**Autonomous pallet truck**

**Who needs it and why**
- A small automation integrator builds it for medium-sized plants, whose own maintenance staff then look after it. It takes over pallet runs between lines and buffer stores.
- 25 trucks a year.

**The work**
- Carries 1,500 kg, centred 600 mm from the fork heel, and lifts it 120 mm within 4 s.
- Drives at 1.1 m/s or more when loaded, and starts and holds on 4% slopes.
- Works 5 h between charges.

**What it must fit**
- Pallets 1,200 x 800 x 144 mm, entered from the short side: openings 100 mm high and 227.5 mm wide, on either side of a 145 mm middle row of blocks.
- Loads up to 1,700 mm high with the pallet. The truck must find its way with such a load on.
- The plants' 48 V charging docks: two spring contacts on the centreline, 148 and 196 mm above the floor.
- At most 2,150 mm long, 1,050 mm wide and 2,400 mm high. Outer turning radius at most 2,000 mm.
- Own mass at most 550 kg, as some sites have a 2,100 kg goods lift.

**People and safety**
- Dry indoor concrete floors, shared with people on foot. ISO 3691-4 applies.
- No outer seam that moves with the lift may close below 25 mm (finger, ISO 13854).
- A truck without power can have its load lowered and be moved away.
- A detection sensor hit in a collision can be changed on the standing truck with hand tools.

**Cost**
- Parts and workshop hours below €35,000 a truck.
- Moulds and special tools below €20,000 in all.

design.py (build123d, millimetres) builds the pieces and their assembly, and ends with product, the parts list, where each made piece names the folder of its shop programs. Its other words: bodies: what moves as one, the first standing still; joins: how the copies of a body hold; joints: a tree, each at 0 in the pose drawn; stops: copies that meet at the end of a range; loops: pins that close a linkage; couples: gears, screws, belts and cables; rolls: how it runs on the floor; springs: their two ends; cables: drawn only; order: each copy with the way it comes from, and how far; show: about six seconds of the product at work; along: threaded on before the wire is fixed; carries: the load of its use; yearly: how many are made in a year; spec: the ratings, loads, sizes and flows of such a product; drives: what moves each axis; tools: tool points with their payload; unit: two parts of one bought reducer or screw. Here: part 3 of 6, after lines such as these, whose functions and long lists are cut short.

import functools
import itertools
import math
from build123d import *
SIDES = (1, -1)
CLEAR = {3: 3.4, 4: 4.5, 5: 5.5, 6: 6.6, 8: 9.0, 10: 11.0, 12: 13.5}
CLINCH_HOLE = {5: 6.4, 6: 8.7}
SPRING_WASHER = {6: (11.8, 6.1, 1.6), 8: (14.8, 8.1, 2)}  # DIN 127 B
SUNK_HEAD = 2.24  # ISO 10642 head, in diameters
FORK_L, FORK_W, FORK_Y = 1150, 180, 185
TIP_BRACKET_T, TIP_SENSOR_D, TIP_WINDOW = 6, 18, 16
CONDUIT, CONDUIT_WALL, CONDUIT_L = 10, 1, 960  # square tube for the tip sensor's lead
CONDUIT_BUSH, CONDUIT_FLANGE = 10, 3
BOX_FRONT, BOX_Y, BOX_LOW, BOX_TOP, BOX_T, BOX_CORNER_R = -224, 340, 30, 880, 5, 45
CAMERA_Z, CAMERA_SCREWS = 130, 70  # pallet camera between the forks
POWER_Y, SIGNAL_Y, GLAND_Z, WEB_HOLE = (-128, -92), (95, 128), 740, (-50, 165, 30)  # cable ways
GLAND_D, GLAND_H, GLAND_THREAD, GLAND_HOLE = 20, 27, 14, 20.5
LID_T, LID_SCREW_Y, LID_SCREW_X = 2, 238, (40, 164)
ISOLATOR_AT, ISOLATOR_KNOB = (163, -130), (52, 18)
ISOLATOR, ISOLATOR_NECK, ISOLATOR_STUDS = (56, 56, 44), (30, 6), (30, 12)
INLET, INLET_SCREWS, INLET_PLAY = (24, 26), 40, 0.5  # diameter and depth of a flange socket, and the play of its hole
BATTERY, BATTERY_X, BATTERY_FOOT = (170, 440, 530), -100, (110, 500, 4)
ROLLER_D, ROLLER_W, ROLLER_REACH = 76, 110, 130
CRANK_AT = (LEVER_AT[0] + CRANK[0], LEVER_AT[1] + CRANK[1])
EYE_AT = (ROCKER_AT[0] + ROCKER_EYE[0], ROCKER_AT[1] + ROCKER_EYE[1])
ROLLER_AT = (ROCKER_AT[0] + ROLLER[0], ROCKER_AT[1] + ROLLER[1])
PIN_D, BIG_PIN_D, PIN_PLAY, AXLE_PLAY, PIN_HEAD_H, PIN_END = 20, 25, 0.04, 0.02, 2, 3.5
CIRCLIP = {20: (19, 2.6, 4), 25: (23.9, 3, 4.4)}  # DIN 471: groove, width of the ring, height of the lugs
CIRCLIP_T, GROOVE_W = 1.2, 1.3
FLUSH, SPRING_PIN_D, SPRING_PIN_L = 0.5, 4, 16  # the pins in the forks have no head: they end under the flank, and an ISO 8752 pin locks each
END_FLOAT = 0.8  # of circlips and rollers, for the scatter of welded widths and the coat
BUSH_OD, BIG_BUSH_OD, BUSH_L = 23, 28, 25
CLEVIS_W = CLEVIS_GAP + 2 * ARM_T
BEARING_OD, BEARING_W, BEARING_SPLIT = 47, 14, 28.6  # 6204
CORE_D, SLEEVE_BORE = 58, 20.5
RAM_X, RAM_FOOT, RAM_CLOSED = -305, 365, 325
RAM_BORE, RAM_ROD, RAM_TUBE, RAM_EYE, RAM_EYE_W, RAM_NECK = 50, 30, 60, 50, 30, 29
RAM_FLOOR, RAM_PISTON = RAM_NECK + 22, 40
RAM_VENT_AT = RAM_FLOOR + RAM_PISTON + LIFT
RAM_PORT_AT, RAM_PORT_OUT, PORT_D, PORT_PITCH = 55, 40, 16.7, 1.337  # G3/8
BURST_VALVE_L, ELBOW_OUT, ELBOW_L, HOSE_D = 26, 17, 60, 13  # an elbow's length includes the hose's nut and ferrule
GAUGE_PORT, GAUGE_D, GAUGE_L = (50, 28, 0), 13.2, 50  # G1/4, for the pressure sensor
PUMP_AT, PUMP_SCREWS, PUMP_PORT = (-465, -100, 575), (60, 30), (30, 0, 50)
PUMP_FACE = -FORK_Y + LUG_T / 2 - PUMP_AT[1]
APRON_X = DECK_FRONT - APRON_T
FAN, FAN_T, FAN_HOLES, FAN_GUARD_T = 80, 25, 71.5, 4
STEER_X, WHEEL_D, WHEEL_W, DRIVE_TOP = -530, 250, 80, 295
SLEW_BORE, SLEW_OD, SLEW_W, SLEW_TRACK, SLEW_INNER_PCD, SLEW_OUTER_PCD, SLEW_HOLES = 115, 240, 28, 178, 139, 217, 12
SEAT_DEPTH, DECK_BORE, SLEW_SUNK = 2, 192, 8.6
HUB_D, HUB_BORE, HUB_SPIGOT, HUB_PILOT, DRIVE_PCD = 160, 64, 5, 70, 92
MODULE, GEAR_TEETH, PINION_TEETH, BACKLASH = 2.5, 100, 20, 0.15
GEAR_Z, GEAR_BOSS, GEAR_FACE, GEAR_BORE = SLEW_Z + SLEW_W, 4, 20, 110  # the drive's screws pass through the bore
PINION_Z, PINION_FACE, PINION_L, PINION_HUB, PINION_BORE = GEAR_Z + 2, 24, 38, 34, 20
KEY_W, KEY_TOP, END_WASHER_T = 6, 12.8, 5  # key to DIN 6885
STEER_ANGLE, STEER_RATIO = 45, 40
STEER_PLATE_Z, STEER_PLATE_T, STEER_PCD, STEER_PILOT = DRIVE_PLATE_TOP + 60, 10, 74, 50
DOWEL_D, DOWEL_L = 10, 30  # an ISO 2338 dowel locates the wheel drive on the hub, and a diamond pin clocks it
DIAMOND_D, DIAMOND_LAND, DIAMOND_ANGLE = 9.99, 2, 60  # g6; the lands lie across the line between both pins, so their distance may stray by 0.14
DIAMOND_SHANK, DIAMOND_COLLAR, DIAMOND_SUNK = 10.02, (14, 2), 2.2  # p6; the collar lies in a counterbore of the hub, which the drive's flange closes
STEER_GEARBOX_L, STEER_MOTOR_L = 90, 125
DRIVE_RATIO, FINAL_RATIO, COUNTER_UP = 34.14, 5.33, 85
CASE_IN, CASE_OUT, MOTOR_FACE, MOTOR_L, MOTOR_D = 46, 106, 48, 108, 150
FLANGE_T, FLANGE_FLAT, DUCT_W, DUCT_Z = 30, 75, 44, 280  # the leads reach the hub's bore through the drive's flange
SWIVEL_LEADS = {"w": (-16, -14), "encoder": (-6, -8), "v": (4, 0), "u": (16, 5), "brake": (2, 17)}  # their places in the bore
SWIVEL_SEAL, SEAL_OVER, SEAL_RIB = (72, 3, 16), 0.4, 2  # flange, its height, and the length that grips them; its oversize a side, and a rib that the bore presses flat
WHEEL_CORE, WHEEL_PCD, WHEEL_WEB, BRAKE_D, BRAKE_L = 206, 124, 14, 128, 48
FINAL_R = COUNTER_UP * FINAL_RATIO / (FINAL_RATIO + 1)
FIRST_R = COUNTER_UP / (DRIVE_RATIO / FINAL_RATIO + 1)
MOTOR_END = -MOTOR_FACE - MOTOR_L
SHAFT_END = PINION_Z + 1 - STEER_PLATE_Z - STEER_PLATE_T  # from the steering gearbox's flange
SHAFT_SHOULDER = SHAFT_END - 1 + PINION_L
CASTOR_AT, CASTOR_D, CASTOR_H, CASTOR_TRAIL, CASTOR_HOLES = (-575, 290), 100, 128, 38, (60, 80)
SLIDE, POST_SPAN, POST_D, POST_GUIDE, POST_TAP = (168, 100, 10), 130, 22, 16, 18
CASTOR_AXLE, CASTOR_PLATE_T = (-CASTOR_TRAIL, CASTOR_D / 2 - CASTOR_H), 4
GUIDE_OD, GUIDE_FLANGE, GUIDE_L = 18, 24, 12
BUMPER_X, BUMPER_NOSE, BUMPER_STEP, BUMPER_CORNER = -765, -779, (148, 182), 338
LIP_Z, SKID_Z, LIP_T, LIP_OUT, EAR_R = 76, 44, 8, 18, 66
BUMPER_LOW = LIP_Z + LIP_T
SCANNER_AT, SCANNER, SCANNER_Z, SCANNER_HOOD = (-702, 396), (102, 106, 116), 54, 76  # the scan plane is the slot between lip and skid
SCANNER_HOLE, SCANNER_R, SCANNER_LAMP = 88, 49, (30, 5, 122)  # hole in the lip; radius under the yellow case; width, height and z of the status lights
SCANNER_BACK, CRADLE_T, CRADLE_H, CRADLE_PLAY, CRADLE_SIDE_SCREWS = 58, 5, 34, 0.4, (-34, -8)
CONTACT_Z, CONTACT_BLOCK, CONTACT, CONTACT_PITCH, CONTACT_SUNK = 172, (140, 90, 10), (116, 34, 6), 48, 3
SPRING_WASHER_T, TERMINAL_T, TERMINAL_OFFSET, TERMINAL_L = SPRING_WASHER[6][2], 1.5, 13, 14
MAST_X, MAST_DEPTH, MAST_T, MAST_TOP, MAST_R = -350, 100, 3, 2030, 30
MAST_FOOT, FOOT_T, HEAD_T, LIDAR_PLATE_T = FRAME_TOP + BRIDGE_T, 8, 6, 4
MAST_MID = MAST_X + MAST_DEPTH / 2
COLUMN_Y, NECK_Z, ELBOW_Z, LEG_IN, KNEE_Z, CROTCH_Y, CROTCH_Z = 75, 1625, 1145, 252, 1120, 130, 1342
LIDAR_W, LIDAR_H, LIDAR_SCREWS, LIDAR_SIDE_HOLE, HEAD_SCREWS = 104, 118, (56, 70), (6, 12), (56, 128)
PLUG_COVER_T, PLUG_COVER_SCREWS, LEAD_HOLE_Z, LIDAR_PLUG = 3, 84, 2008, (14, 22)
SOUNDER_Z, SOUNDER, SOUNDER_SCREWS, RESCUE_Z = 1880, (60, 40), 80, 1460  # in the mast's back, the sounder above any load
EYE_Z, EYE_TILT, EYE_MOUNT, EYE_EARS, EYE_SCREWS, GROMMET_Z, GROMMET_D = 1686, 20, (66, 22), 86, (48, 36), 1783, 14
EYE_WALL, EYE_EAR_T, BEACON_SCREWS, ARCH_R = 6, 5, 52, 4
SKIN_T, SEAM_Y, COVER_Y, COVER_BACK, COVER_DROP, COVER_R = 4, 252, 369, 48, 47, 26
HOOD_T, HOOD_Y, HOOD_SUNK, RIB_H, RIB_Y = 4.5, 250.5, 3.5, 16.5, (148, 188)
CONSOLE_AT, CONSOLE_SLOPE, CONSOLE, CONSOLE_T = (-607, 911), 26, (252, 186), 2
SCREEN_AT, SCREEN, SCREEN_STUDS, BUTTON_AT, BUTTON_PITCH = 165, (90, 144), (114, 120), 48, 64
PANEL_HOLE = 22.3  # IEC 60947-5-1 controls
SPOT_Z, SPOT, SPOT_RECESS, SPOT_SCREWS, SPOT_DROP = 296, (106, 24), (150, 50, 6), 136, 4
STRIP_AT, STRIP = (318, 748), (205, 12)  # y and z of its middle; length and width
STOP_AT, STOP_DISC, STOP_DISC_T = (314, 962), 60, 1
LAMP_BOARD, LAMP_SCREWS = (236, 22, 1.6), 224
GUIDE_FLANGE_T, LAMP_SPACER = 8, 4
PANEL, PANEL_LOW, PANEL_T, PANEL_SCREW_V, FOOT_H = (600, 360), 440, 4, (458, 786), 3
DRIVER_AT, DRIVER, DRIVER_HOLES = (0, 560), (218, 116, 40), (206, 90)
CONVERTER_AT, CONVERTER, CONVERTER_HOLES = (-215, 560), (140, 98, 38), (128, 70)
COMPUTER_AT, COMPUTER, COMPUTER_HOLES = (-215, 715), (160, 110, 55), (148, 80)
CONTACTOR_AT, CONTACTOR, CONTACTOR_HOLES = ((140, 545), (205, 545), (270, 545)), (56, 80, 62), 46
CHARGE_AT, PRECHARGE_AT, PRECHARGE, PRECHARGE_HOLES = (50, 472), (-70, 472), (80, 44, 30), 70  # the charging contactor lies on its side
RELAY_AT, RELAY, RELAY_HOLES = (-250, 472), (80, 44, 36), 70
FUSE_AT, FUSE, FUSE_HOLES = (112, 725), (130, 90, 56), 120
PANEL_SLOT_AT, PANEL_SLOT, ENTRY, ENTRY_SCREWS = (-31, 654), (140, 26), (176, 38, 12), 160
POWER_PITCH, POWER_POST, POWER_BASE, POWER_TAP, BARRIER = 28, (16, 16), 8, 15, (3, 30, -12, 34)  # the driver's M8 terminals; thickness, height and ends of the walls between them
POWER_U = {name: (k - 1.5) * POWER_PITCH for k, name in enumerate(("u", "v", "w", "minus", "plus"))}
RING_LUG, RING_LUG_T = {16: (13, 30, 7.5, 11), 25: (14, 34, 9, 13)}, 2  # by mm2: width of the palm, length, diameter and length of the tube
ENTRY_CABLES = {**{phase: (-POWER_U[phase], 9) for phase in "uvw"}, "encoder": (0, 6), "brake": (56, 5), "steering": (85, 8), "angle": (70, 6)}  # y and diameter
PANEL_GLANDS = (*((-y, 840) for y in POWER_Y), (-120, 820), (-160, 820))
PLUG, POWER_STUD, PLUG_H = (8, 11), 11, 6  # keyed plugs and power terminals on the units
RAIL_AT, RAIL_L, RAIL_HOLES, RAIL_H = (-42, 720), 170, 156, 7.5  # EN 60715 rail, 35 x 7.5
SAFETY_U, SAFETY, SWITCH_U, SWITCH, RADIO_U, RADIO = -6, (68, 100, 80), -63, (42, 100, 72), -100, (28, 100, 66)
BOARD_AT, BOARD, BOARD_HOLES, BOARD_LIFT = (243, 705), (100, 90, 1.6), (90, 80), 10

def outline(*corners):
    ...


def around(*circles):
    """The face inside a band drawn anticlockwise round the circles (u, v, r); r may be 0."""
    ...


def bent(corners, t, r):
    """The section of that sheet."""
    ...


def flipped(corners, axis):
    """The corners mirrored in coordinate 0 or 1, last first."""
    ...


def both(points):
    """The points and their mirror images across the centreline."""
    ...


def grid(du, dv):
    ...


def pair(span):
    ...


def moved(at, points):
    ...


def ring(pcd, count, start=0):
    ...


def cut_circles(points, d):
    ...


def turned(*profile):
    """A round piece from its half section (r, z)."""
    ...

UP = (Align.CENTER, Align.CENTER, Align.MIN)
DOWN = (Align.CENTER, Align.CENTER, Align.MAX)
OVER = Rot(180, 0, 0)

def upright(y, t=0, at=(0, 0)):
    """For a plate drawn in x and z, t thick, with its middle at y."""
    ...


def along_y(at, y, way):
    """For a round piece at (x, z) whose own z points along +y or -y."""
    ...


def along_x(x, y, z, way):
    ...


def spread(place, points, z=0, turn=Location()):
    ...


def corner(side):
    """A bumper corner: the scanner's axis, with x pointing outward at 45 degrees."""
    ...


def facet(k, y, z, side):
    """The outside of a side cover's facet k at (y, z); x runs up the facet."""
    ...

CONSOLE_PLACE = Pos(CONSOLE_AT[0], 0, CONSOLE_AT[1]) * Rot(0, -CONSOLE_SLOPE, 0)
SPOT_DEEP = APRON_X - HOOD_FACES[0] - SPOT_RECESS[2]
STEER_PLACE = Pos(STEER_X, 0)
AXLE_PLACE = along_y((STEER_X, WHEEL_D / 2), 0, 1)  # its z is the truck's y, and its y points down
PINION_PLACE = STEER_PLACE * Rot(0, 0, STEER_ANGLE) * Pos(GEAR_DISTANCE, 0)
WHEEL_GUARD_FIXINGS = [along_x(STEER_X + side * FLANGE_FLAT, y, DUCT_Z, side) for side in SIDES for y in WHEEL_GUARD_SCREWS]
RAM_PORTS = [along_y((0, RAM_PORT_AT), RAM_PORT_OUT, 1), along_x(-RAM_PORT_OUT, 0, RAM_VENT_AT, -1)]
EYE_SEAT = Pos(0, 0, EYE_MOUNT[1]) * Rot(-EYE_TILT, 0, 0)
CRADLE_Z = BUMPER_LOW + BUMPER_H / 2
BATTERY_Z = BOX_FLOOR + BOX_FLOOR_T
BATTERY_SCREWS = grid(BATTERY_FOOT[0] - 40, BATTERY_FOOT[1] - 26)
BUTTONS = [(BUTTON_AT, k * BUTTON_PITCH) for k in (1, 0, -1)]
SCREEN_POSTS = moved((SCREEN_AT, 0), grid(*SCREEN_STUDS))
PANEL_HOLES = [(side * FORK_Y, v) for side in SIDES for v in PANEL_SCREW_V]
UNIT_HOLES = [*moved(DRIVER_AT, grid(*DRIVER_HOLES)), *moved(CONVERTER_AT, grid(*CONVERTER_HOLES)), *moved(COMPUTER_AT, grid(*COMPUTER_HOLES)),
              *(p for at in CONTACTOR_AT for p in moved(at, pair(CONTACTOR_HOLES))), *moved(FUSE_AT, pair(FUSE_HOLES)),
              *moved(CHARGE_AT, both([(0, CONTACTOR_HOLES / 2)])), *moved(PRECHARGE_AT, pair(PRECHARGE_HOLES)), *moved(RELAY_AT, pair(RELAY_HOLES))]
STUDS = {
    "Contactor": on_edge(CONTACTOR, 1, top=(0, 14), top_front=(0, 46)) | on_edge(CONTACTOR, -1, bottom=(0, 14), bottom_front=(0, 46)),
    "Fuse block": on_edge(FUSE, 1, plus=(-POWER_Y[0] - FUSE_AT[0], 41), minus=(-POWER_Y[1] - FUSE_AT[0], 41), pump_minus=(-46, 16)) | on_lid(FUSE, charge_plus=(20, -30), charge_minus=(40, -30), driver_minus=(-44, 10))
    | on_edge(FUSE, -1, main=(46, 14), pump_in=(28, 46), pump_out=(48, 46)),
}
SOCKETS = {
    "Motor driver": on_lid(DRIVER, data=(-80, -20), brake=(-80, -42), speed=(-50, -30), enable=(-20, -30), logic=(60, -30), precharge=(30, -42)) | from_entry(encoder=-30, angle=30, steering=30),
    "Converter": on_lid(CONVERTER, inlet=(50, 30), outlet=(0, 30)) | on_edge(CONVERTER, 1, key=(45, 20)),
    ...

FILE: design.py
def make_light_guide():
    with BuildPart() as guide:
        with BuildSketch():
            RectangleRounded(*LAMP_BOARD[:2], 4)
            cut_circles([(side * LAMP_SCREWS / 2, 0) for side in SIDES], 3)
        extrude(amount=-GUIDE_FLANGE_T)
        with BuildSketch():
            SlotOverall(STRIP[0] - 0.8, STRIP[1] - 0.8)
        extrude(amount=SKIN_T)
    return guide.part


def make_lamp_board():
    with BuildPart() as board:
        with BuildSketch():
            Rectangle(*LAMP_BOARD[:2])
            cut_circles([(side * LAMP_SCREWS / 2, 0) for side in SIDES], 3.2)
        extrude(amount=LAMP_BOARD[2])
    return board.part


def make_console_plate():
    with BuildPart() as plate:
        with BuildSketch():
            with Locations((CONSOLE[0] / 2, 0)):
                RectangleRounded(*CONSOLE, 6)
            with Locations((SCREEN_AT, 0)):
                RectangleRounded(*SCREEN, 2, mode=Mode.SUBTRACT)
            cut_circles(BUTTONS, PANEL_HOLE)
            cut_circles(SCREEN_POSTS, 3)
        extrude(amount=CONSOLE_T)
    return plate.part


def make_sensor_mount():
    side = EYE_MOUNT[0]
    with BuildPart() as mount:
        with BuildSketch():
            RectangleRounded(side, side, 6)
        extrude(amount=2 * EYE_MOUNT[1])
        split(bisect_by=Plane(EYE_SEAT), keep=Keep.BOTTOM)
        with BuildSketch():
            SlotOverall(EYE_EARS + 18, 20)
            cut_circles(pair(EYE_EARS), CLEAR[5])
        extrude(amount=EYE_EAR_T)
        with Locations(*spread(EYE_SEAT, grid(*EYE_SCREWS))):
            Hole(CLEAR[3] / 2)
            with Locations((0, 0, -EYE_WALL)):
                Cylinder(3.5, 2 * EYE_MOUNT[1], align=DOWN, mode=Mode.SUBTRACT)
    return mount.part


# Electrical panel

def make_panel():
    with BuildPart() as panel:
        with BuildSketch():
            with Locations((0, PANEL_LOW + PANEL[1] / 2)):
                RectangleRounded(*PANEL, 10)
            for glands in (PANEL_GLANDS[:2], PANEL_GLANDS[2:]):  # ears for the cables that move with the lift
                (left, v), (right, _) = min(glands), max(glands)
                add(outline((left - 18, PANEL_LOW), (right + 18, PANEL_LOW), (right + 18, v + 18, 12), (left - 18, v + 18, 12)))
            cut_circles(PANEL_GLANDS, GLAND_HOLE)
            cut_circles(moved(PANEL_SLOT_AT, pair(ENTRY_SCREWS)), CLEAR[4])
            with Locations(PANEL_SLOT_AT):
                SlotOverall(*PANEL_SLOT, mode=Mode.SUBTRACT)
            cut_circles(PANEL_HOLES, CLEAR[6])
            cut_circles(UNIT_HOLES + moved(RAIL_AT, pair(RAIL_HOLES)), 4)
            cut_circles(moved(BOARD_AT, grid(*BOARD_HOLES)), 3)
        extrude(amount=PANEL_T)
    return panel.part


def make_output_board():
    with BuildPart() as board:
        with BuildSketch():
            Rectangle(*BOARD[:2])
            cut_circles(grid(*BOARD_HOLES), 3.2)
        extrude(amount=BOARD[2])
    return board.part


# Standard parts. A screw's head bears on z = 0 and its shank points to -z.

CAP_HEAD = {3: (5.5, 2.5), 4: (7, 3), 5: (8.5, 4), 6: (10, 5), 8: (13, 6), 10: (16, 8), 12: (18, 10)}  # ISO 4762: head and key
BUTTON_HEAD = {3: (5.7, 1.65, 2), 4: (7.6, 2.2, 2.5), 5: (9.5, 2.75, 3), 6: (10.5, 3.3, 4), 8: (14, 4.4, 5)}  # ISO 7380: head, its height, key


def socket_screw(profile, key, top, deep):
    with BuildPart() as screw:
        add(turned(*profile))
        with BuildSketch(Plane.XY.offset(top)):
            RegularPolygon(key / 2, 6, major_radius=False)
        extrude(amount=-deep, mode=Mode.SUBTRACT)
    return screw.part


@functools.cache
def make_cap_screw(d, length):
    head, key = CAP_HEAD[d]
    return socket_screw([(0, -length), (d / 2, -length), (d / 2, 0), (head / 2, 0), (head / 2, 0.9 * d), (head / 2 - 0.1 * d, d), (0, d)], key, d, 0.55 * d)


@functools.cache
def make_button_screw(d, length):
    head, high, key = BUTTON_HEAD[d]
    return socket_screw([(0, -length), (d / 2, -length), (d / 2, 0), (head / 2, 0), (head / 2, 0.3 * high), (0.36 * head, 0.75 * high), (0.22 * head + 0.4, high), (0, high)], key, high, 0.6 * high)


@functools.cache
def make_sunk_screw(d, length):
    head = SUNK_HEAD * d / 2
    return socket_screw([(0, -length), (d / 2, -length), (d / 2, d / 2 - head), (head, 0), (0, 0)], 0.6 * d, 0, 0.4 * d)


def make_set_screw(d, length):
    return socket_screw([(0, -length), (0.38 * d, -length), (d / 2, 0.12 * d - length), (d / 2, 0), (0, 0)], d / 2, 0, 0.6 * d)


@functools.cache
def make_nut(d, flats, high):
    with BuildPart() as nut:
        with BuildSketch():
            RegularPolygon(flats / 2, 6, major_radius=False)
            Circle(d / 2, mode=Mode.SUBTRACT)
        extrude(amount=high)
    return nut.part


@functools.cache
def make_ring(d, bore, high, low=0):
    """A washer, spacer, insert or bearing ring."""
    return turned((bore / 2, low), (d / 2, low), (d / 2, low + high), (bore / 2, low + high))


@functools.cache
def make_standoff(d, flats, length, stud):
    with BuildPart() as standoff:
        with BuildSketch():
            RegularPolygon(flats / 2, 6, major_radius=False)
        extrude(amount=length)
        Cylinder(d / 2, stud, align=DOWN)
        with Locations((0, 0, length)):
            Hole(d / 2, min(2 * d, length - 3))
    return standoff.part


def make_clinch_nut(d, body, high):
    shank = CLINCH_HOLE[d] / 2
    return turned((d / 2, -0.9), (shank, -0.9), (shank, 0), (body / 2, 0), (body / 2, high), (d / 2, high))


def make_stud():
    return make_ring(3, 0, 10)


def make_dowel():
    r = DOWEL_D / 2
    return turned((0, 0), (r - 1, 0), (r, 1), (r, DOWEL_L - 1), (r - 1, DOWEL_L), (0, DOWEL_L))


def make_diamond_pin():
    """A round shank, a collar, and below it a head that is relieved to two lands, which face along y."""
    r, head, collar, seat = DIAMOND_SHANK / 2, DIAMOND_D / 2, DIAMOND_COLLAR[0] / 2, DOWEL_L / 2 + DIAMOND_SUNK
    slope, root = math.tan(math.radians(DIAMOND_ANGLE / 2)), seat - DIAMOND_COLLAR[1]
    tip = math.sqrt(head ** 2 - (DIAMOND_LAND / 2) ** 2) + DIAMOND_LAND / 2 / slope
    with BuildPart() as pin:
        add(turned((0, 0), (head - 1, 0), (head, 2), (head, root), (collar, root), (collar, seat), (r, seat), (r, DOWEL_L - 1), (r - 1, DOWEL_L), (0, DOWEL_L)))
        with BuildSketch():
            Circle(DOWEL_D)
            add(outline((tip * slope, 0), (0, tip), (-tip * slope, 0), (0, -tip)), mode=Mode.SUBTRACT)
        extrude(amount=root, mode=Mode.SUBTRACT)
    return pin.part


@functools.cache
def make_spring_pin(d=SPRING_PIN_D, length=SPRING_PIN_L):
    r, bore, taper = d / 2, 0.3 * d, 0.2 * d
    with BuildPart() as pin:
        add(turned((bore, -length), (0.8 * r, -length), (r, taper - length), (r, -taper), (0.8 * r, 0), (bore, 0)))
        Box(0.12 * d, d, length, align=(Align.CENTER, Align.MAX, Align.MAX), mode=Mode.SUBTRACT)
    return pin.part


def make_spring_washer(d):
    with BuildPart() as washer:
        add(make_ring(*SPRING_WASHER[d]))
        Box(0.6, 2 * d, d, align=(Align.CENTER, Align.MAX, Align.MIN), mode=Mode.SUBTRACT)
    return washer.part

@functools.cache
def make_circlip(d):
    groove, width, lug = CIRCLIP[d]
    with BuildPart() as clip:
        with BuildSketch():
            with Locations((0, 0.2 * width)):
                Circle(groove / 2 + 0.8 * width)
            with Locations((0, -0.3 * groove)):
                Rectangle(12, groove, align=(Align.CENTER, Align.MAX))
            Circle(groove / 2 + lug, mode=Mode.INTERSECT)
            Circle(groove / 2, mode=Mode.SUBTRACT)
            Rectangle(4, groove, align=(Align.CENTER, Align.MAX), mode=Mode.SUBTRACT)
            cut_circles([(side * 4, 2.7 - groove / 2 - lug) for side in SIDES], 2)
        extrude(amount=CIRCLIP_T)
    return clip.part


@functools.cache
def make_bush(bore, d, length=BUSH_L):
    """A wrapped bush, at the size that it has once it is pressed into its H7 seat."""
    return turned((bore / 2, -length), (d / 2 - 0.4, -length), (d / 2, 1 - length), (d / 2, -1), (d / 2 - 0.4, 0), (bore / 2, 0))


def make_guide_bush():
    bore, r, low = POST_GUIDE / 2, GUIDE_OD / 2, 1 - GUIDE_L
    return turned((bore, low), (r - 0.3, low), (r, low + 0.8), (r, 0), (GUIDE_FLANGE / 2, 0), (GUIDE_FLANGE / 2, 1), (bore, 1))


def make_key():
    with BuildPart() as key:
        with BuildSketch(Plane.YZ.offset(KEY_TOP - 0.3)):
            SlotOverall(28, KEY_W, rotation=90)
        extrude(amount=-KEY_W)
    return key.part


def make_grommet(hole, t):
    r = hole / 2
    return turned((r - 3, -t - 2), (r - 1, -t - 2), (r + 0.8, -t), (r, -t), (r, 0), (r + 2, 0), (r + 2, 2, 1), (r - 3, 2))


def make_conduit_bush():
    outer, inner = CONDUIT - 0.2, CONDUIT - 2 * CONDUIT_WALL
    with BuildPart() as bush:
        Box(outer, outer, CONDUIT_FLANGE, align=UP)
        Box(inner, inner, CONDUIT_BUSH, align=DOWN)
        Hole(2.5)
    return bush.part


@functools.cache
def make_gland():
    r = GLAND_D / 2
    with BuildPart() as gland:
        add(turned((6.9, -GLAND_THREAD), (r, -GLAND_THREAD), (r, 0), (10.6, 0), (10.6, 9), (12, 9), (12, GLAND_H, 6), (5, GLAND_H), (5, 6.5), (6.9, 6.5)))
        with Locations((0, 0, 0), (0, 0, 9)):
            add(make_nut(GLAND_D, 25, 6.5))
    return gland.part


def make_entry_frame():
    with BuildPart() as frame:
        with BuildSketch():
            RectangleRounded(*ENTRY[:2], 6)
            cut_circles(pair(ENTRY_SCREWS), 4)
            for y, d in ENTRY_CABLES.values():
                cut_circles([(y + PANEL_SLOT_AT[0], 0)], d)
        extrude(amount=ENTRY[2])
    return frame.part


def make_cable_lug():
    with BuildPart() as lug:
        with BuildSketch():
            add(around((0, 0, 5.5), (TERMINAL_OFFSET, 0, 4)))
            Circle(3.2, mode=Mode.SUBTRACT)
        extrude(amount=TERMINAL_T)
        with Locations((TERMINAL_OFFSET, 0)):
            Cylinder(3.5, TERMINAL_L, align=UP)
    return lug.part


def make_ring_lug(section):
    """Its palm lies on z = 0, and the lead leaves along +x."""
    palm, length, tube, crimp = RING_LUG[section]
    start = length - palm / 2 - crimp
    with BuildPart() as lug:
        with BuildSketch():
            add(around((0, 0, palm / 2), (start + 3, 0, tube / 2 - 1)))
            Circle(4.2, mode=Mode.SUBTRACT)
        extrude(amount=RING_LUG_T)
        with Locations(along_x(start, 0, tube / 2, 1)):
            Cylinder(tube / 2, crimp, align=UP)
    return lug.part


def make_swivel_seal():
    d, high, deep = SWIVEL_SEAL
    r = HUB_BORE / 2 + SEAL_OVER
    with BuildPart() as seal:
        add(turned((0, -deep), (r - 1.5, -deep), (r + SEAL_RIB, 5 - deep), (r, 5 - deep), (r, 0), (d / 2, 0), (d / 2, high, 1.5), (0, high)))
        for name, at in SWIVEL_LEADS.items():
            with Locations(at):
                Hole(ENTRY_CABLES[name][1] / 2)
    return seal.part


# Bought units of the running gear

def make_slew_outer():
    track, v, mid = SLEW_TRACK / 2 + 0.25, 8, SLEW_W / 2
    with BuildPart() as race:
        add(turned((track, 0), (SLEW_OD / 2 - 1, 0), (SLEW_OD / 2, 1), (SLEW_OD / 2, SLEW_W - 1), (SLEW_OD / 2 - 1, SLEW_W), (track, SLEW_W), (track, mid + v), (track + v, mid), (track, mid - v)))
        with Locations(*spread(Location(), ring(SLEW_OUTER_PCD, SLEW_HOLES, 15), SLEW_W)):
            CounterBoreHole(CLEAR[8] / 2, 7, SLEW_SUNK)
    return race.part


def make_slew_inner():
    track, v, mid = SLEW_TRACK / 2, 8, SLEW_W / 2
    with BuildPart() as race:
        add(turned((SLEW_BORE / 2, 0), (track - 0.25, 0), (track - 0.25, mid - v), (track, mid - v), (track + v, mid), (track, mid + v), (track - 0.25, mid + v), (track - 0.25, SLEW_W), (SLEW_BORE / 2, SLEW_W)))
        with Locations(*ring(SLEW_INNER_PCD, SLEW_HOLES)):
            Hole(4)
    return race.part


def make_drive_housing():
    """About the wheel's axle, which is z; y points down."""
    top = WHEEL_D / 2 - DRIVE_TOP
    with BuildPart() as housing:
        with BuildSketch(Plane.XY.offset(CASE_IN)):
            add(around((0, 0, 80), (0, -COUNTER_UP, 82)))
        extrude(amount=CASE_OUT - CASE_IN)
        chamfer(housing.faces().sort_by(Axis.Z)[-1].edges(), 3)
        with BuildSketch(Plane((0, top, 0), (1, 0, 0), (0, 1, 0))):
            add(around((0, 0, HUB_D / 2), (-50, 10 - CASE_OUT, 8), (50, 10 - CASE_OUT, 8)))
            Circle(HUB_PILOT / 2, mode=Mode.SUBTRACT)
            Rectangle(DUCT_W, HUB_D, align=(Align.CENTER, Align.MIN), mode=Mode.SUBTRACT)
            Rectangle(2 * FLANGE_FLAT, 3 * CASE_OUT, mode=Mode.INTERSECT)
            cut_circles(ring(DRIVE_PCD, 4, 45), 10)
            cut_circles(pair(DRIVE_PCD), DOWEL_D + 0.04)
        extrude(amount=FLANGE_T)
        with Locations(*[AXLE_PLACE.inverse() * at for at in WHEEL_GUARD_FIXINGS]):
            Hole(2.5, 12)
        with Locations(AXLE_PLACE.inverse() * along_x(STEER_X, SWIVEL_LEADS["brake"][1], DUCT_Z, 1)):  # way of the brake's lead
            Cylinder(4, FLANGE_FLAT, align=UP, mode=Mode.SUBTRACT)
        for start, end in ((CASE_IN + 6, 70), (77, CASE_OUT - 7)):  # one chamber for each stage
            with BuildSketch(Plane.XY.offset(start)):
                add(around((0, 0, 74), (0, -COUNTER_UP, 76)))
            extrude(amount=end - start, mode=Mode.SUBTRACT)
        add(make_ring(116, 0, 6, CASE_IN), mode=Mode.SUBTRACT)
        add(turned((0, -MOTOR_FACE), (47, -MOTOR_FACE), (47, 8 - MOTOR_FACE), (25, 8 - MOTOR_FACE), (25, 72), (0, 72)))
        add(turned((0, -MOTOR_FACE), (21, -MOTOR_FACE), (21, 12 - MOTOR_FACE), (13, 12 - MOTOR_FACE), (13, CASE_OUT - 7), (10.05, CASE_OUT - 7), (10.05, CASE_OUT), (0, CASE_OUT)), mode=Mode.SUBTRACT)
        with Locations((0, -COUNTER_UP)):
            add(make_ring(25.1, 0, CASE_OUT - CASE_IN - 6, CASE_IN + 3), mode=Mode.SUBTRACT)
    return housing.part


def make_drive_hub():
    with BuildPart() as hub:
        add(turned((40, -38), (50, -38), (50, 0), (74, 0), (74, 16), (50, 16), (50, 53), (FINAL_R, 53), (FINAL_R, 69), (40, 69), (40, 50), (36, 50), (36, -22), (40, -22)))
        with Locations(*ring(WHEEL_PCD, 6)):
            Hole(5)
    return hub.part


def make_countershaft():
    small, large = COUNTER_UP - FINAL_R - 0.2, COUNTER_UP - FIRST_R - 0.2
    return turned((0, CASE_IN + 3.2), (12.5, CASE_IN + 3.2), (12.5, 53), (small, 53), (small, 69), (12.5, 69), (12.5, 79), (large, 79), (large, 97), (12.5, 97), (12.5, CASE_OUT - 3.2), (0, CASE_OUT - 3.2))


def make_traction_rotor():
    end, core = MOTOR_END - 10, (MOTOR_END + 22, -MOTOR_FACE - 22)
    return turned((0, end), (10, end), (10, core[0]), (42, core[0]), (42, core[1]), (10, core[1]), (10, 78), (FIRST_R, 78), (FIRST_R, 98), (10, 98), (10, CASE_OUT + 24), (0, CASE_OUT + 24))


def make_traction_stator():
    low, high = MOTOR_END + 22, -MOTOR_FACE - 22
    return turned((42.6, low), (46, low), (46, low - 10), (62, low - 10), (62, low), (68, low), (68, high), (62, high), (62, high + 10), (46, high + 10), (46, high), (42.6, high))


def make_traction_case():
    r = MOTOR_D / 2
    with BuildPart() as case:
        add(turned((21, MOTOR_END), (r - 4, MOTOR_END), (r, MOTOR_END + 4), (r, -MOTOR_FACE - 2), (r - 2, -MOTOR_FACE), (12, -MOTOR_FACE), (12, -MOTOR_FACE - 8), (68, -MOTOR_FACE - 8), (68, MOTOR_END + 10), (24, MOTOR_END + 10),
                   (24, MOTOR_END + 12), (21, MOTOR_END + 12)))
        with Locations((0, 4 - r, -MOTOR_FACE - 52)):  # terminal box
            Box(70, 20, 56, align=(Align.CENTER, Align.MAX, Align.CENTER))
        with PolarLocations(r, 16, -45, 288):  # cooling ribs
            with Locations((0, 0, -MOTOR_FACE - MOTOR_L / 2)):
                Box(5, 8, MOTOR_L - 24, mode=Mode.SUBTRACT)
    return case.part


def make_traction_encoder():
    return turned((0, MOTOR_END - 22), (27, MOTOR_END - 22), (29, MOTOR_END - 20), (29, MOTOR_END), (10.2, MOTOR_END), (10.2, MOTOR_END - 12), (0, MOTOR_END - 12))


def make_brake_body():
    with BuildPart() as brake:
        add(turned((17.5, 9.2), (BRAKE_D / 2, 9.2), (BRAKE_D / 2, 16), (BRAKE_D / 2 - 2, 16), (BRAKE_D / 2 - 2, 17), (BRAKE_D / 2, 17), (BRAKE_D / 2, BRAKE_L - 2), (BRAKE_D / 2 - 2, BRAKE_L), (17.5, BRAKE_L)))
        with Locations(*ring(BRAKE_D - 16, 3, 90)):
            Cylinder(5, BRAKE_L + 6, align=UP)
    return brake.part


def make_brake_disc():
    return turned((10, 0.1), (50, 0.1), (50, 9.1), (17, 9.1), (17, 20), (10, 20))


def make_wheel_centre():
    rim, w = WHEEL_CORE / 2, WHEEL_W / 2
    with BuildPart() as wheel:
        add(turned((50, -WHEEL_WEB), (rim - 12, -WHEEL_WEB, 5), (rim - 9, -w), (rim, -w), (rim, w), (rim - 9, w), (rim - 12, 0, 5), (50, 0)))
        with Locations(*ring(WHEEL_PCD, 6)):
            Hole(CLEAR[10] / 2)
    return wheel.part


def make_tread(d, core, width):
    return turned((core / 2, -width / 2), (d / 2, -width / 2, width / 16), (d / 2, width / 2, width / 16), (core / 2, width / 2))


def make_roller_core():
    seat, end = BEARING_OD / 2 - 0.01, ROLLER_W / 2  # N7
    half = [(20, end - BEARING_W), (seat, end - BEARING_W), (seat, end - 0.5), (seat + 0.5, end), (CORE_D / 2, end)]
    return turned(*half, *flipped(half, 1))


def make_steering_gearbox():
    top = STEER_GEARBOX_L
    with BuildPart() as case:
        add(turned((12.55, -1.5), (STEER_PILOT / 2, -1.5), (STEER_PILOT / 2, 0), (45, 0), (45, 22), (40, 26), (40, top - 2), (38, top), (7.05, top), (7.05, top - 20), (34, top - 20), (34, 30), (12.55, 30)))
        with Locations(*spread(Location(), ring(STEER_PCD, 4, 45), 0, OVER)):
            Hole(3, 14)
    return case.part


def make_steering_shaft():
    with BuildPart() as shaft:
        add(turned((0, SHAFT_END), (PINION_BORE / 2 - 0.5, SHAFT_END), (PINION_BORE / 2, SHAFT_END + 0.5), (PINION_BORE / 2, SHAFT_SHOULDER), (12.5, SHAFT_SHOULDER), (12.5, 30.2), (32, 30.2), (32, STEER_GEARBOX_L - 20.2),
                   (7.2, STEER_GEARBOX_L - 20.2), (7.2, 50), (0, 50)))
        with Locations(Pos(0, 0, SHAFT_END) * OVER):
            Hole(4, 19)
        with Locations((0, 0, SHAFT_END + PINION_L / 2)):
            add(make_key(), mode=Mode.SUBTRACT)
    return shaft.part


def make_steering_motor():
    low, top = STEER_GEARBOX_L, STEER_GEARBOX_L + STEER_MOTOR_L
    with BuildPart() as case:
        with BuildSketch(Plane.XY.offset(low)):
            RectangleRounded(60, 60, 8)
        extrude(amount=STEER_MOTOR_L - 28)
        add(make_ring(56, 0, 28, top - 28))  # absolute encoder
        with Locations((-30, 0, top - 44)):
            Box(20, 40, 24)
        add(turned((0, low), (7.05, low), (7.05, low + 12), (26, low + 12), (26, top - 38), (7.05, top - 38), (7.05, top - 14), (0, top - 14)), mode=Mode.SUBTRACT)
    return case.part


def make_steering_rotor():
    low, top = STEER_GEARBOX_L + 12.2, STEER_GEARBOX_L + STEER_MOTOR_L - 38.2
    return turned((0, 52), (7, 52), (7, low), (14, low), (14, top), (7, top), (7, top + 22), (0, top + 22))


def make_castor_plate():
    with BuildPart() as plate:
        with BuildSketch():
            RectangleRounded(CASTOR_HOLES[0] + 25, CASTOR_HOLES[1] + 20, 8)
            cut_circles(grid(*CASTOR_HOLES), CLEAR[8])
        extrude(amount=-CASTOR_PLATE_T)
        add(turned((0, -3), (0, -20.2), (6, -20.2), (9, -17.2), (6, -17.2), (6, -7.5), (29, -7.5), (23, -3)))
    return plate.part


def make_castor_fork():
    with BuildPart() as fork:
        with BuildSketch(Plane.YZ):
            add(bent([(28, -CASTOR_H), (28, -13), (-28, -13), (-28, -CASTOR_H)], 4, 4))
        extrude(amount=CASTOR_D, both=True)
        with BuildSketch(Plane.XZ):
            add(around((*CASTOR_AXLE, 13), (32, -23, 0), (32, -13, 0), (-32, -13, 0)))
        extrude(amount=CASTOR_D, both=True, mode=Mode.INTERSECT)
        add(turned((0, -13), (32, -13), (29, -7.7), (0, -7.7)))
        Hole(6.1)
        with Locations(along_y(CASTOR_AXLE, 0, 1)):
            Cylinder(5, 70)
        with Locations(*[along_y(CASTOR_AXLE, side * 28, side) for side in SIDES]):
            add(make_nut(10, 16, 6))
    return fork.part


def make_castor_wheel():
    half = [(5.1, 23.8), (16, 23.8), (16, 7), (33, 7), (33, 19), (38, 20), (CASTOR_D / 2, 20, 5)]
    return turned(*half, *flipped(half, 1))


def ram_eye(z, way):
    with BuildPart() as eye:
        with Locations(along_y((0, z), 0, 1)):
            Cylinder(RAM_EYE / 2, RAM_EYE_W)
        with Locations((0, 0, z + way * RAM_NECK / 2)):
            Box(0.8 * RAM_EYE, RAM_EYE_W, RAM_NECK)
        with Locations(along_y((0, z), 0, 1)):
            Hole(BIG_PIN_D / 2 + 0.02)
    return eye.part


def make_ram_barrel():
    r, top, end = RAM_TUBE / 2, RAM_CLOSED - RAM_NECK - 12, RAM_VENT_AT
    with BuildPart() as barrel:
        add(turned((0, RAM_NECK), (r - 2, RAM_NECK), (r, RAM_NECK + 2), (r, top - 2), (r - 2, top), (0, top)))
        add(ram_eye(0, 1))
        with Locations(*RAM_PORTS):
            Cylinder(PORT_D / 2 + 4, 18, align=DOWN)
            Hole(PORT_D / 2, 12)
            Hole(3, 20)
        add(turned((0, RAM_FLOOR), (RAM_BORE / 2, RAM_FLOOR), (RAM_BORE / 2, end), (RAM_ROD / 2 + 0.05, end), (RAM_ROD / 2 + 0.05, top), (0, top)), mode=Mode.SUBTRACT)
    return barrel.part


def make_ram_rod():
    r = RAM_BORE / 2 - 0.05
    with BuildPart() as rod:
        add(turned((0, RAM_FLOOR), (r, RAM_FLOOR), (r, RAM_FLOOR + RAM_PISTON), (RAM_ROD / 2, RAM_FLOOR + RAM_PISTON), (RAM_ROD / 2, RAM_CLOSED - RAM_NECK), (0, RAM_CLOSED - RAM_NECK)))
        add(ram_eye(RAM_CLOSED, -1))
    return rod.part


def make_breather():
    with BuildPart() as plug:
        add(turned((3, -10), (PORT_D / 2, -10), (PORT_D / 2, 0), (8, 0), (8, 16), (3, 16)))
        add(make_nut(16, 22, 8))
    return plug.part


def make_burst_valve():
    with BuildPart() as valve:
        add(make_nut(6, 22, BURST_VALVE_L))
        add(make_ring(PORT_D, 6, 10, -10))
        with Locations((0, 0, BURST_VALVE_L)):
            Hole(PORT_D / 2, 12)
    return valve.part


def make_port_fitting():
    """The hose leaves along -y."""
    with BuildPart() as fitting:
        add(make_ring(PORT_D, 6, ELBOW_OUT + 10, -10))
        add(make_nut(6, 22, 6))
        with Locations(along_y((0, ELBOW_OUT), 0, -1)):
            Box(18, 18, 18)
            Cylinder(9, ELBOW_L, align=UP)
            with Locations((0, 0, 14)):
                add(make_nut(6, 22, 16))
            Cylinder(3, ELBOW_L, align=UP, mode=Mode.SUBTRACT)
        Cylinder(3, ELBOW_OUT + 3, align=UP, mode=Mode.SUBTRACT)
    return fitting.part


def make_pressure_sensor():
    with BuildPart() as sensor:
        add(turned((0, -10), (GAUGE_D / 2, -10), (GAUGE_D / 2, 0), (9, 0), (9, GAUGE_L - 12), (6, GAUGE_L - 12), (6, GAUGE_L), (0, GAUGE_L)))
        add(make_nut(12, 19, 8))
    return sensor.part


def make_pump_block():
    with BuildPart() as block:
        with Locations((0, PUMP_FACE, 0)):
            Box(100, 50 - PUMP_FACE, 56, align=(Align.CENTER, Align.MIN, Align.CENTER))
        with Locations(along_x(50, -30, 0, 1)):  # lowering valve with its coil, and the knob that opens it by hand
            Cylinder(16, 44, align=UP)
            Cylinder(9, 58, align=UP)
        with Locations(along_x(50, 5, 0, 1)):  # relief valve
            Cylinder(9, 22, align=UP)
        with Locations(along_y(PUMP_PORT[:2], PUMP_PORT[2], 1)):
            Hole(PORT_D / 2, 12)
        with Locations(along_x(*GAUGE_PORT, 1)):
            Hole(GAUGE_D / 2, 12)
        with Locations(*[along_y(at, PUMP_FACE, -1) for at in grid(*PUMP_SCREWS)]):
            Hole(4, 18)
    return block.part


def make_pump_motor():
    with BuildPart() as motor:
        add(turned((0, 28), (48, 28), (48, 44), (46, 44), (46, 170), (48, 170), (48, 190, 8), (0, 190)))
        with Locations(*[(0, side * 24, 190) for side in SIDES]):
            Cylinder(7, 10, align=UP)
    return motor.part


def make_oil_tank():
    return turned((0, -160), (50, -160, 14), (50, -28), (47, -28), (47, -157, 11), (0, -157))


def make_battery():
    with BuildPart() as battery:
        with BuildSketch():
            RectangleRounded(*BATTERY[:2], 8)
        extrude(amount=BATTERY[2])
        with BuildSketch():
            RectangleRounded(*BATTERY_FOOT[:2], 6)
            cut_circles(BATTERY_SCREWS, CLEAR[6])
        extrude(amount=BATTERY_FOOT[2])
        with Locations((40, sum(POWER_Y) / 2, BATTERY[2])):  # power plug
            Box(50, 56, 34, align=UP)
        with Locations((40, sum(SIGNAL_Y) / 2, BATTERY[2])):  # plug of the management board and fork sensors
            Box(50, 56, 34, align=UP)
        for side in SIDES:  # lifting eyes
            with BuildSketch(Plane.XZ.offset(side * (BATTERY[1] / 2 - 30))):
                add(around((0, BATTERY[2] + 20, 18), (-24, BATTERY[2], 0), (24, BATTERY[2], 0)))
                cut_circles([(0, BATTERY[2] + 20)], 20)
            extrude(amount=2.5, both=True)
    return battery.part


# Sensors, lamps and controls

def make_scanner_body():
    with BuildPart() as body:
        with BuildSketch(Plane.XY.offset(SCANNER_Z + SCANNER_HOOD)):
            x, y = SCANNER[0] / 2, SCANNER[1] / 2
            add(outline((-x, -y, 4), (x, -y, 16), (x, y, 16), (-x, y, 4)))
        extrude(amount=SCANNER[2] - SCANNER_HOOD)
        chamfer(body.faces().sort_by(Axis.Z)[-1].edges(), 2)
        with Locations(*[along_y((x, CRADLE_Z), side * y, side) for side in SIDES for x in CRADLE_SIDE_SCREWS]):
            Hole(2.5, 9)
    return body.part


def make_scanner_hood():
    top = SCANNER_Z + SCANNER_HOOD
    return turned((0, SCANNER_Z), (36, SCANNER_Z, 3), (42, LIP_Z + 4), (42, BUMPER_LOW + 8), (SCANNER_R, BUMPER_LOW + 16), (SCANNER_R, top), (0, top))


def make_scanner_lamp():
    wide, high, z = SCANNER_LAMP
    with BuildPart() as lamp:
        add(make_ring(2 * SCANNER_R + 1.6, 2 * SCANNER_R, high, z - high / 2))
        Box(2 * SCANNER_R, wide, 2 * z, align=(Align.MIN, Align.CENTER, Align.MIN), mode=Mode.INTERSECT)
    return lamp.part


def make_lidar_base():
    with BuildPart() as base:
        with BuildSketch():
            RectangleRounded(LIDAR_W - 4, LIDAR_W, 26)
        extrude(amount=28)
        with Locations(along_x(LIDAR_W / 2 - 2, 0, LIDAR_PLUG[0], 1)):  # M12 plug
            Cylinder(7, LIDAR_PLUG[1], align=UP)
        with Locations(*spread(Location(), grid(*LIDAR_SCREWS), 0, OVER)):
            Hole(2.5, 10)
        with Locations(*from_outside([LIDAR_SIDE_HOLE], LIDAR_W / 2)):
            Hole(3, 8)
    return base.part


def make_lidar_body():
    with BuildPart() as body:
        with BuildSketch(Plane.XY.offset(28)):
            RectangleRounded(LIDAR_W - 4, LIDAR_W, 26)
        extrude(amount=20)
        add(turned((0, 48), (49, 48), (42, 66), (0, 66)))
    return body.part


def make_lidar_window():
    return make_ring(80, 0, LIDAR_H - 74, 66)


def make_lidar_top():
    return turned((0, LIDAR_H - 8), (42, LIDAR_H - 8), (42, LIDAR_H, 4), (0, LIDAR_H))


def make_sensor_body():
    side = EYE_MOUNT[0] - 1
    with BuildPart() as body:
        with BuildSketch():
            RectangleRounded(side, side, 8)
        extrude(amount=42)
        chamfer(body.faces().sort_by(Axis.Z)[-1].edges(), 7)
        with BuildSketch(Plane.XY.offset(14)):  # cooling fins
            for turn in (0, 90):
                with Locations(Rot(0, 0, turn)):
                    with GridLocations(8, side, 6, 2):
                        Rectangle(4, 16)
        extrude(amount=30, mode=Mode.SUBTRACT)
        with Locations(*spread(Location(), grid(*EYE_SCREWS), 0, OVER)):
            Hole(1.5, 8)
        with Locations(Pos(0, side / 2 - 9, 24) * Rot(-90, 0, 0)):  # M12 plug
            Cylinder(7, 34, align=UP)
    return body.part


def make_sensor_dome():
    return turned((0, 42), (22, 42), (22, 70, 21.9), (0, 70))


def make_beacon():
    with BuildPart() as beacon:
        add(turned((0, 0), (20, 0), (20, 16, 11), (0, 16)))
        with BuildSketch():
            SlotOverall(BEACON_SCREWS + 14, 30, rotation=90)
            cut_circles(both([(0, BEACON_SCREWS / 2)]), CLEAR[3])
        extrude(amount=3)
    return beacon.part


def flush_unit(size, span):
    """A round case that is sunk into a wall, with a flange for two M4 screws."""
    d, deep = size
    with BuildPart() as case:
        with BuildSketch():
            add(around((-span / 2, 0, 7), (0, 0, d / 2 + 5), (span / 2, 0, 7), (0, 0, d / 2 + 5)))
            cut_circles(pair(span), CLEAR[4])
        extrude(amount=FOOT_H)
        Cylinder(d / 2, deep, align=DOWN)
    return case.part


def make_sounder():
    with BuildPart() as sounder:
        add(flush_unit(SOUNDER, SOUNDER_SCREWS))
        for d in (18, 34, 50):  # the horn's mouths
            add(make_ring(d, d - 8, 20, FOOT_H - 20), mode=Mode.SUBTRACT)
    return sounder.part


@functools.cache
def make_flange_socket():
    with BuildPart() as socket:
        add(flush_unit(INLET, INLET_SCREWS))
        add(turned((0, FOOT_H), (INLET[0] / 2 + 1, FOOT_H), (INLET[0] / 2 + 1, 2 * FOOT_H, 2), (0, 2 * FOOT_H)))
    return socket.part


def make_spot_body():
    with BuildPart() as body:
        Box(SPOT[0] + 12, SPOT[1] + 10, SPOT_DEEP - HOOD_T - 1, align=UP)
        with BuildSketch():
            with Locations((0, -SPOT_DROP)):
                RectangleRounded(SPOT_SCREWS + 14, 20, 4)
            cut_circles(moved((0, -SPOT_DROP), pair(SPOT_SCREWS)), CLEAR[4])
        extrude(amount=FOOT_H)
    return body.part


def make_spot_lens():
    with BuildPart() as lens:
        with BuildSketch(Plane.XY.offset(SPOT_DEEP - HOOD_T - 1)):
            RectangleRounded(*SPOT, 4)
        extrude(amount=HOOD_T + 2)
    return lens.part


def make_screen():
    with BuildPart() as screen:
        Box(SCREEN[0] + 10, SCREEN[1] + 12, 28, align=DOWN)
        with BuildSketch():
            RectangleRounded(SCREEN_STUDS[0] + 10, SCREEN_STUDS[1] + 20, 4)
            cut_circles(grid(*SCREEN_STUDS), CLEAR[3])
        extrude(amount=-3)
        with BuildSketch():
            RectangleRounded(SCREEN[0] - 1, SCREEN[1] - 1, 2)
        extrude(amount=CONSOLE_T - 0.5)
    return screen.part


@functools.cache
def make_control_body(collar):
    """The body of a 22 mm control; the panel's front is z = 0."""
    return turned((0, -13), (11, -13), (11, 0), (14.75, 0), (14.75, collar, 1.2), (9.2, collar), (9.2, collar - 4), (0, collar - 4))


def make_control_contacts():
    with BuildPart() as contacts:
        with BuildSketch(Plane.XY.offset(-13)):
            RectangleRounded(29.5, 29.5, 2)
        extrude(amount=-6)
        with Locations((0, 0, -19)):
            Box(38, 20, 28, align=DOWN)
    return contacts.part


def make_stop_head():
    return turned((0, 4), (9, 4), (9, 13), (16, 13, 1.5), (16, 24, 7), (0, 24))


def make_button_cap():
    return turned((0, 2), (9, 2), (9, 7, 1), (0, 7))


def make_key_barrel():
    with BuildPart() as barrel:
        add(turned((0, 2), (9, 2), (9, 10, 1), (0, 10)))
        with Locations((0, 0, 10)):
            Box(10, 2, 8, mode=Mode.SUBTRACT)
    return barrel.part


def make_isolator():
    """The lid's top is z = 0."""
    (neck, high), (span, length) = ISOLATOR_NECK, ISOLATOR_STUDS
    with BuildPart() as body:
        with BuildSketch(Plane.XY.offset(-LID_T)):
            RectangleRounded(*ISOLATOR[:2], 8)
        extrude(amount=-ISOLATOR[2])
        add(make_ring(neck, 0, high + LID_T, -LID_T))
        with Locations(*spread(Location(), pair(span), -LID_T - ISOLATOR[2])):
            Cylinder(7, length, align=DOWN)
    return body.part


def make_isolator_knob():
    (d, high), low = ISOLATOR_KNOB, ISOLATOR_NECK[1]
    with BuildPart() as knob:
        add(turned((0, low), (d / 2, low), (d / 2, low + high, high - 2), (0, low + high)))
        with Locations(*[(side * (d / 2 + 7), 0, low + 5) for side in SIDES]):  # leaves a bar to grip
            Box(d, d, high, align=UP, mode=Mode.SUBTRACT)
    return knob.part


def make_tip_sensor():
    return turned((0, -30), (6, -30), (6, -20), (TIP_SENSOR_D / 2, -20), (TIP_SENSOR_D / 2, 40), (0, 40))


def make_camera():
    with BuildPart() as camera:
        with BuildSketch():
            RectangleRounded(CAMERA_SCREWS + 20, 44, 6)
        extrude(amount=-32)
        with BuildSketch():
            RectangleRounded(50, 20, 4)
        extrude(amount=BOX_T - 1)
        with Locations(*pair(CAMERA_SCREWS)):
            Hole(2.5, 10)
    return camera.part


def make_fan():
    with BuildPart() as fan:
        with BuildSketch():
            RectangleRounded(FAN, FAN, 4)
            Circle(FAN / 2 - 2, mode=Mode.SUBTRACT)
            Circle(16)
            with PolarLocations(0, 7):
                add(outline((10, -2), (FAN / 2 - 1.5, 2), (FAN / 2 - 4.5, 15), (10, 6)))
            cut_circles(grid(FAN_HOLES, FAN_HOLES), CLEAR[4])
        extrude(amount=FAN_T)
    return fan.part


def make_fan_guard():
    with BuildPart() as guard:
        with BuildSketch():
            RectangleRounded(FAN, FAN, 4)
            for r in (37, 28, 19):
                Circle(r, mode=Mode.SUBTRACT)
                Circle(r - 7)
            with Locations(Rot(0, 0, 45), Rot(0, 0, -45)):
                Rectangle(FAN, 2.5)
            cut_circles(grid(FAN_HOLES, FAN_HOLES), CLEAR[4])
        extrude(amount=FAN_GUARD_T)
    return guard.part


# Units on the panel

def ports(name):
    """A unit's power terminals, and its plugs with a key on one side."""
    with BuildPart() as parts:
        for place in STUDS.get(name, {}).values():
            with Locations(place):
                Cylinder(POWER_STUD / 2, 2 * PLUG_H)
        with Locations(*SOCKETS[name].values()):
            Box(*PLUG, 2 * PLUG_H)
            with Locations((0, PLUG[1] / 2)):
                Box(2, 3, 2 * PLUG_H)
    return parts.part


def flanged_unit(name, size, holes, fins=0):
    """A case between two screwed flanges, with fins on its lid."""
    w, h, deep = size
    with BuildPart() as unit:
        with BuildSketch():
            RectangleRounded(w, h, 3)
            cut_circles(holes, CLEAR[4])
        extrude(amount=FOOT_H)
        with BuildSketch():
            RectangleRounded(2 * holes[0][0] - 10, h, 3)
        extrude(amount=deep)
        if fins:
            with Locations((0, 0, deep)):
                with GridLocations(10, 0, fins, 1):
                    Box(5, h, PLUG_H, align=DOWN, mode=Mode.SUBTRACT)
        add(ports(name))
    return unit.part


def make_driver():
    return flanged_unit("Motor driver", DRIVER, grid(*DRIVER_HOLES), 18)


def make_driver_terminals():
    """Five tapped posts on an insulating base, with a wall between each two."""
    (t, high, low, top), posts = BARRIER, [(u, 0) for u in POWER_U.values()]
    with BuildPart() as block:
        with Locations(((posts[0][0] + posts[-1][0]) / 2, (low + top) / 2)):
            Box(len(posts) * POWER_PITCH, top - low, POWER_BASE, align=UP)
            with GridLocations(POWER_PITCH, 0, len(posts) + 1, 1):
                Box(t, top - low, high, align=UP)
        with Locations(*spread(Location(), posts, POWER_POST[1])):
            Cylinder(POWER_POST[0] / 2, POWER_POST[1], align=DOWN)
            Hole(4, POWER_TAP)
    return block.part


def make_converter():
    return flanged_unit("Converter", CONVERTER, grid(*CONVERTER_HOLES), 10)


def make_computer():
    return flanged_unit("Computer", COMPUTER, grid(*COMPUTER_HOLES), 12)


@functools.cache
def make_contactor():
    return flanged_unit("Contactor", CONTACTOR, pair(CONTACTOR_HOLES))


def make_precharge():
    return flanged_unit("Precharge", PRECHARGE, pair(PRECHARGE_HOLES))


def make_brake_relay():
    return flanged_unit("Brake relay", RELAY, pair(RELAY_HOLES))


def make_fuse_block():
    return flanged_unit("Fuse block", FUSE, pair(FUSE_HOLES))

def make_din_rail():
    half = [(13.5, 0), (13.5, RAIL_H - 1), (17.5, RAIL_H - 1), (17.5, RAIL_H), (12.5, RAIL_H), (12.5, 1)]
    with BuildPart() as rail:
        with BuildSketch(Plane.YZ):
            add(outline(*half, *flipped(half, 0)))
        extrude(amount=RAIL_L / 2, both=True)
        with Locations(*pair(RAIL_HOLES)):
            Hole(CLEAR[4] / 2)
    return rail.part


def rail_unit(name, size):
    """A case whose foot hooks round the rail's lips."""
    w, h, deep = size
    half = [(17, RAIL_H - 3), (h / 2, RAIL_H - 3), (h / 2, deep - 14), (h / 2 - 14, deep - 14), (h / 2 - 14, deep, 2)]
    hook = [(17.5, RAIL_H), (17.5, RAIL_H - 1), (17, RAIL_H - 1)]
    with BuildPart() as unit:
        with BuildSketch(Plane.YZ):
            add(outline(*hook, *half, *flipped(hook + half, 0)))
        extrude(amount=w / 2, both=True)
        add(ports(name))
    return unit.part


def make_safety_controller():
    return rail_unit("Safety controller", SAFETY)


def make_network_switch():
    return rail_unit("Network switch", SWITCH)


def make_radio():
    return rail_unit("Radio", RADIO)


# Where every copy stands: the left (+y) copies first. A screw, pin or bush comes in against its own z.

def each_side(places):
    return [at for side in SIDES for at in places(side)]


def in_forks(at, gap, t):
    """A plate on each hand of a gap, in the plane of each fork."""
    return each_side(lambda s: [upright(s * FORK_Y + hand * (gap + t) / 2, t, at) for hand in SIDES])


def from_both_hands(at, span):
    return each_side(lambda s: [along_y(at, s * FORK_Y + hand * span / 2, hand) for hand in SIDES])


def from_outside(points, y):
    return each_side(lambda s: [along_y(at, s * y, s) for at in points])


def from_inside(points, y):
    return each_side(lambda s: [along_y(at, s * y, -s) for at in points])


def on_each(places, points=((0, 0),), z=0, turn=Location()):
    return [at for place in places for at in spread(place, points, z, turn)]


def clips(pins, grip):
    return on_each(pins, z=-grip - END_FLOAT - (GROOVE_W - CIRCLIP_T) / 2, turn=OVER)


HERE = Location()
CLEVIS_Y = FORK_Y + CLEVIS_W / 2
ROD_X = (CRANK_AT[0] + EYE_AT[0]) / 2
ROLLERS = [along_y(ROLLER_AT, s * FORK_Y, 1) for s in SIDES]
CASTORS = [Pos(*at, CASTOR_H) for at in both([CASTOR_AT])]
CORNERS = [corner(s) for s in SIDES]
STRIPS = [facet(1, *STRIP_AT, s) * Pos(0, 0, -SKIN_T) for s in SIDES]
STOPS = [facet(2, *STOP_AT, s) * Pos(0, 0, STOP_DISC_T) for s in SIDES]
CONTROLS = spread(CONSOLE_PLACE, BUTTONS, CONSOLE_T)
CONTACT_PLACE = along_x(BUMPER_NOSE, 0, CONTACT_Z, -1)
SPOT_PLACE = along_x(APRON_X, 0, SPOT_Z, -1)
CAMERA_PLACE = along_x(-BOX_T, 0, CAMERA_Z, 1)
LIDAR_PLACE = Pos(MAST_MID, 0, MAST_TOP + HEAD_T + LIDAR_PLATE_T)
BEACON_PLACE = Pos(MAST_MID, 0, CROTCH_Z) * OVER
BATTERY_PLACE = Pos(BATTERY_X, 0, BATTERY_Z)
PUMP_PLACE = Pos(*PUMP_AT)
MESH = Rot(0, 0, 180 / PINION_TEETH)
GEARMOTOR_PLACE = PINION_PLACE * Pos(0, 0, STEER_PLATE_Z + STEER_PLATE_T)
GEAR_PLACE = STEER_PLACE * Pos(0, 0, GEAR_Z) * Rot(0, 0, STEER_ANGLE)
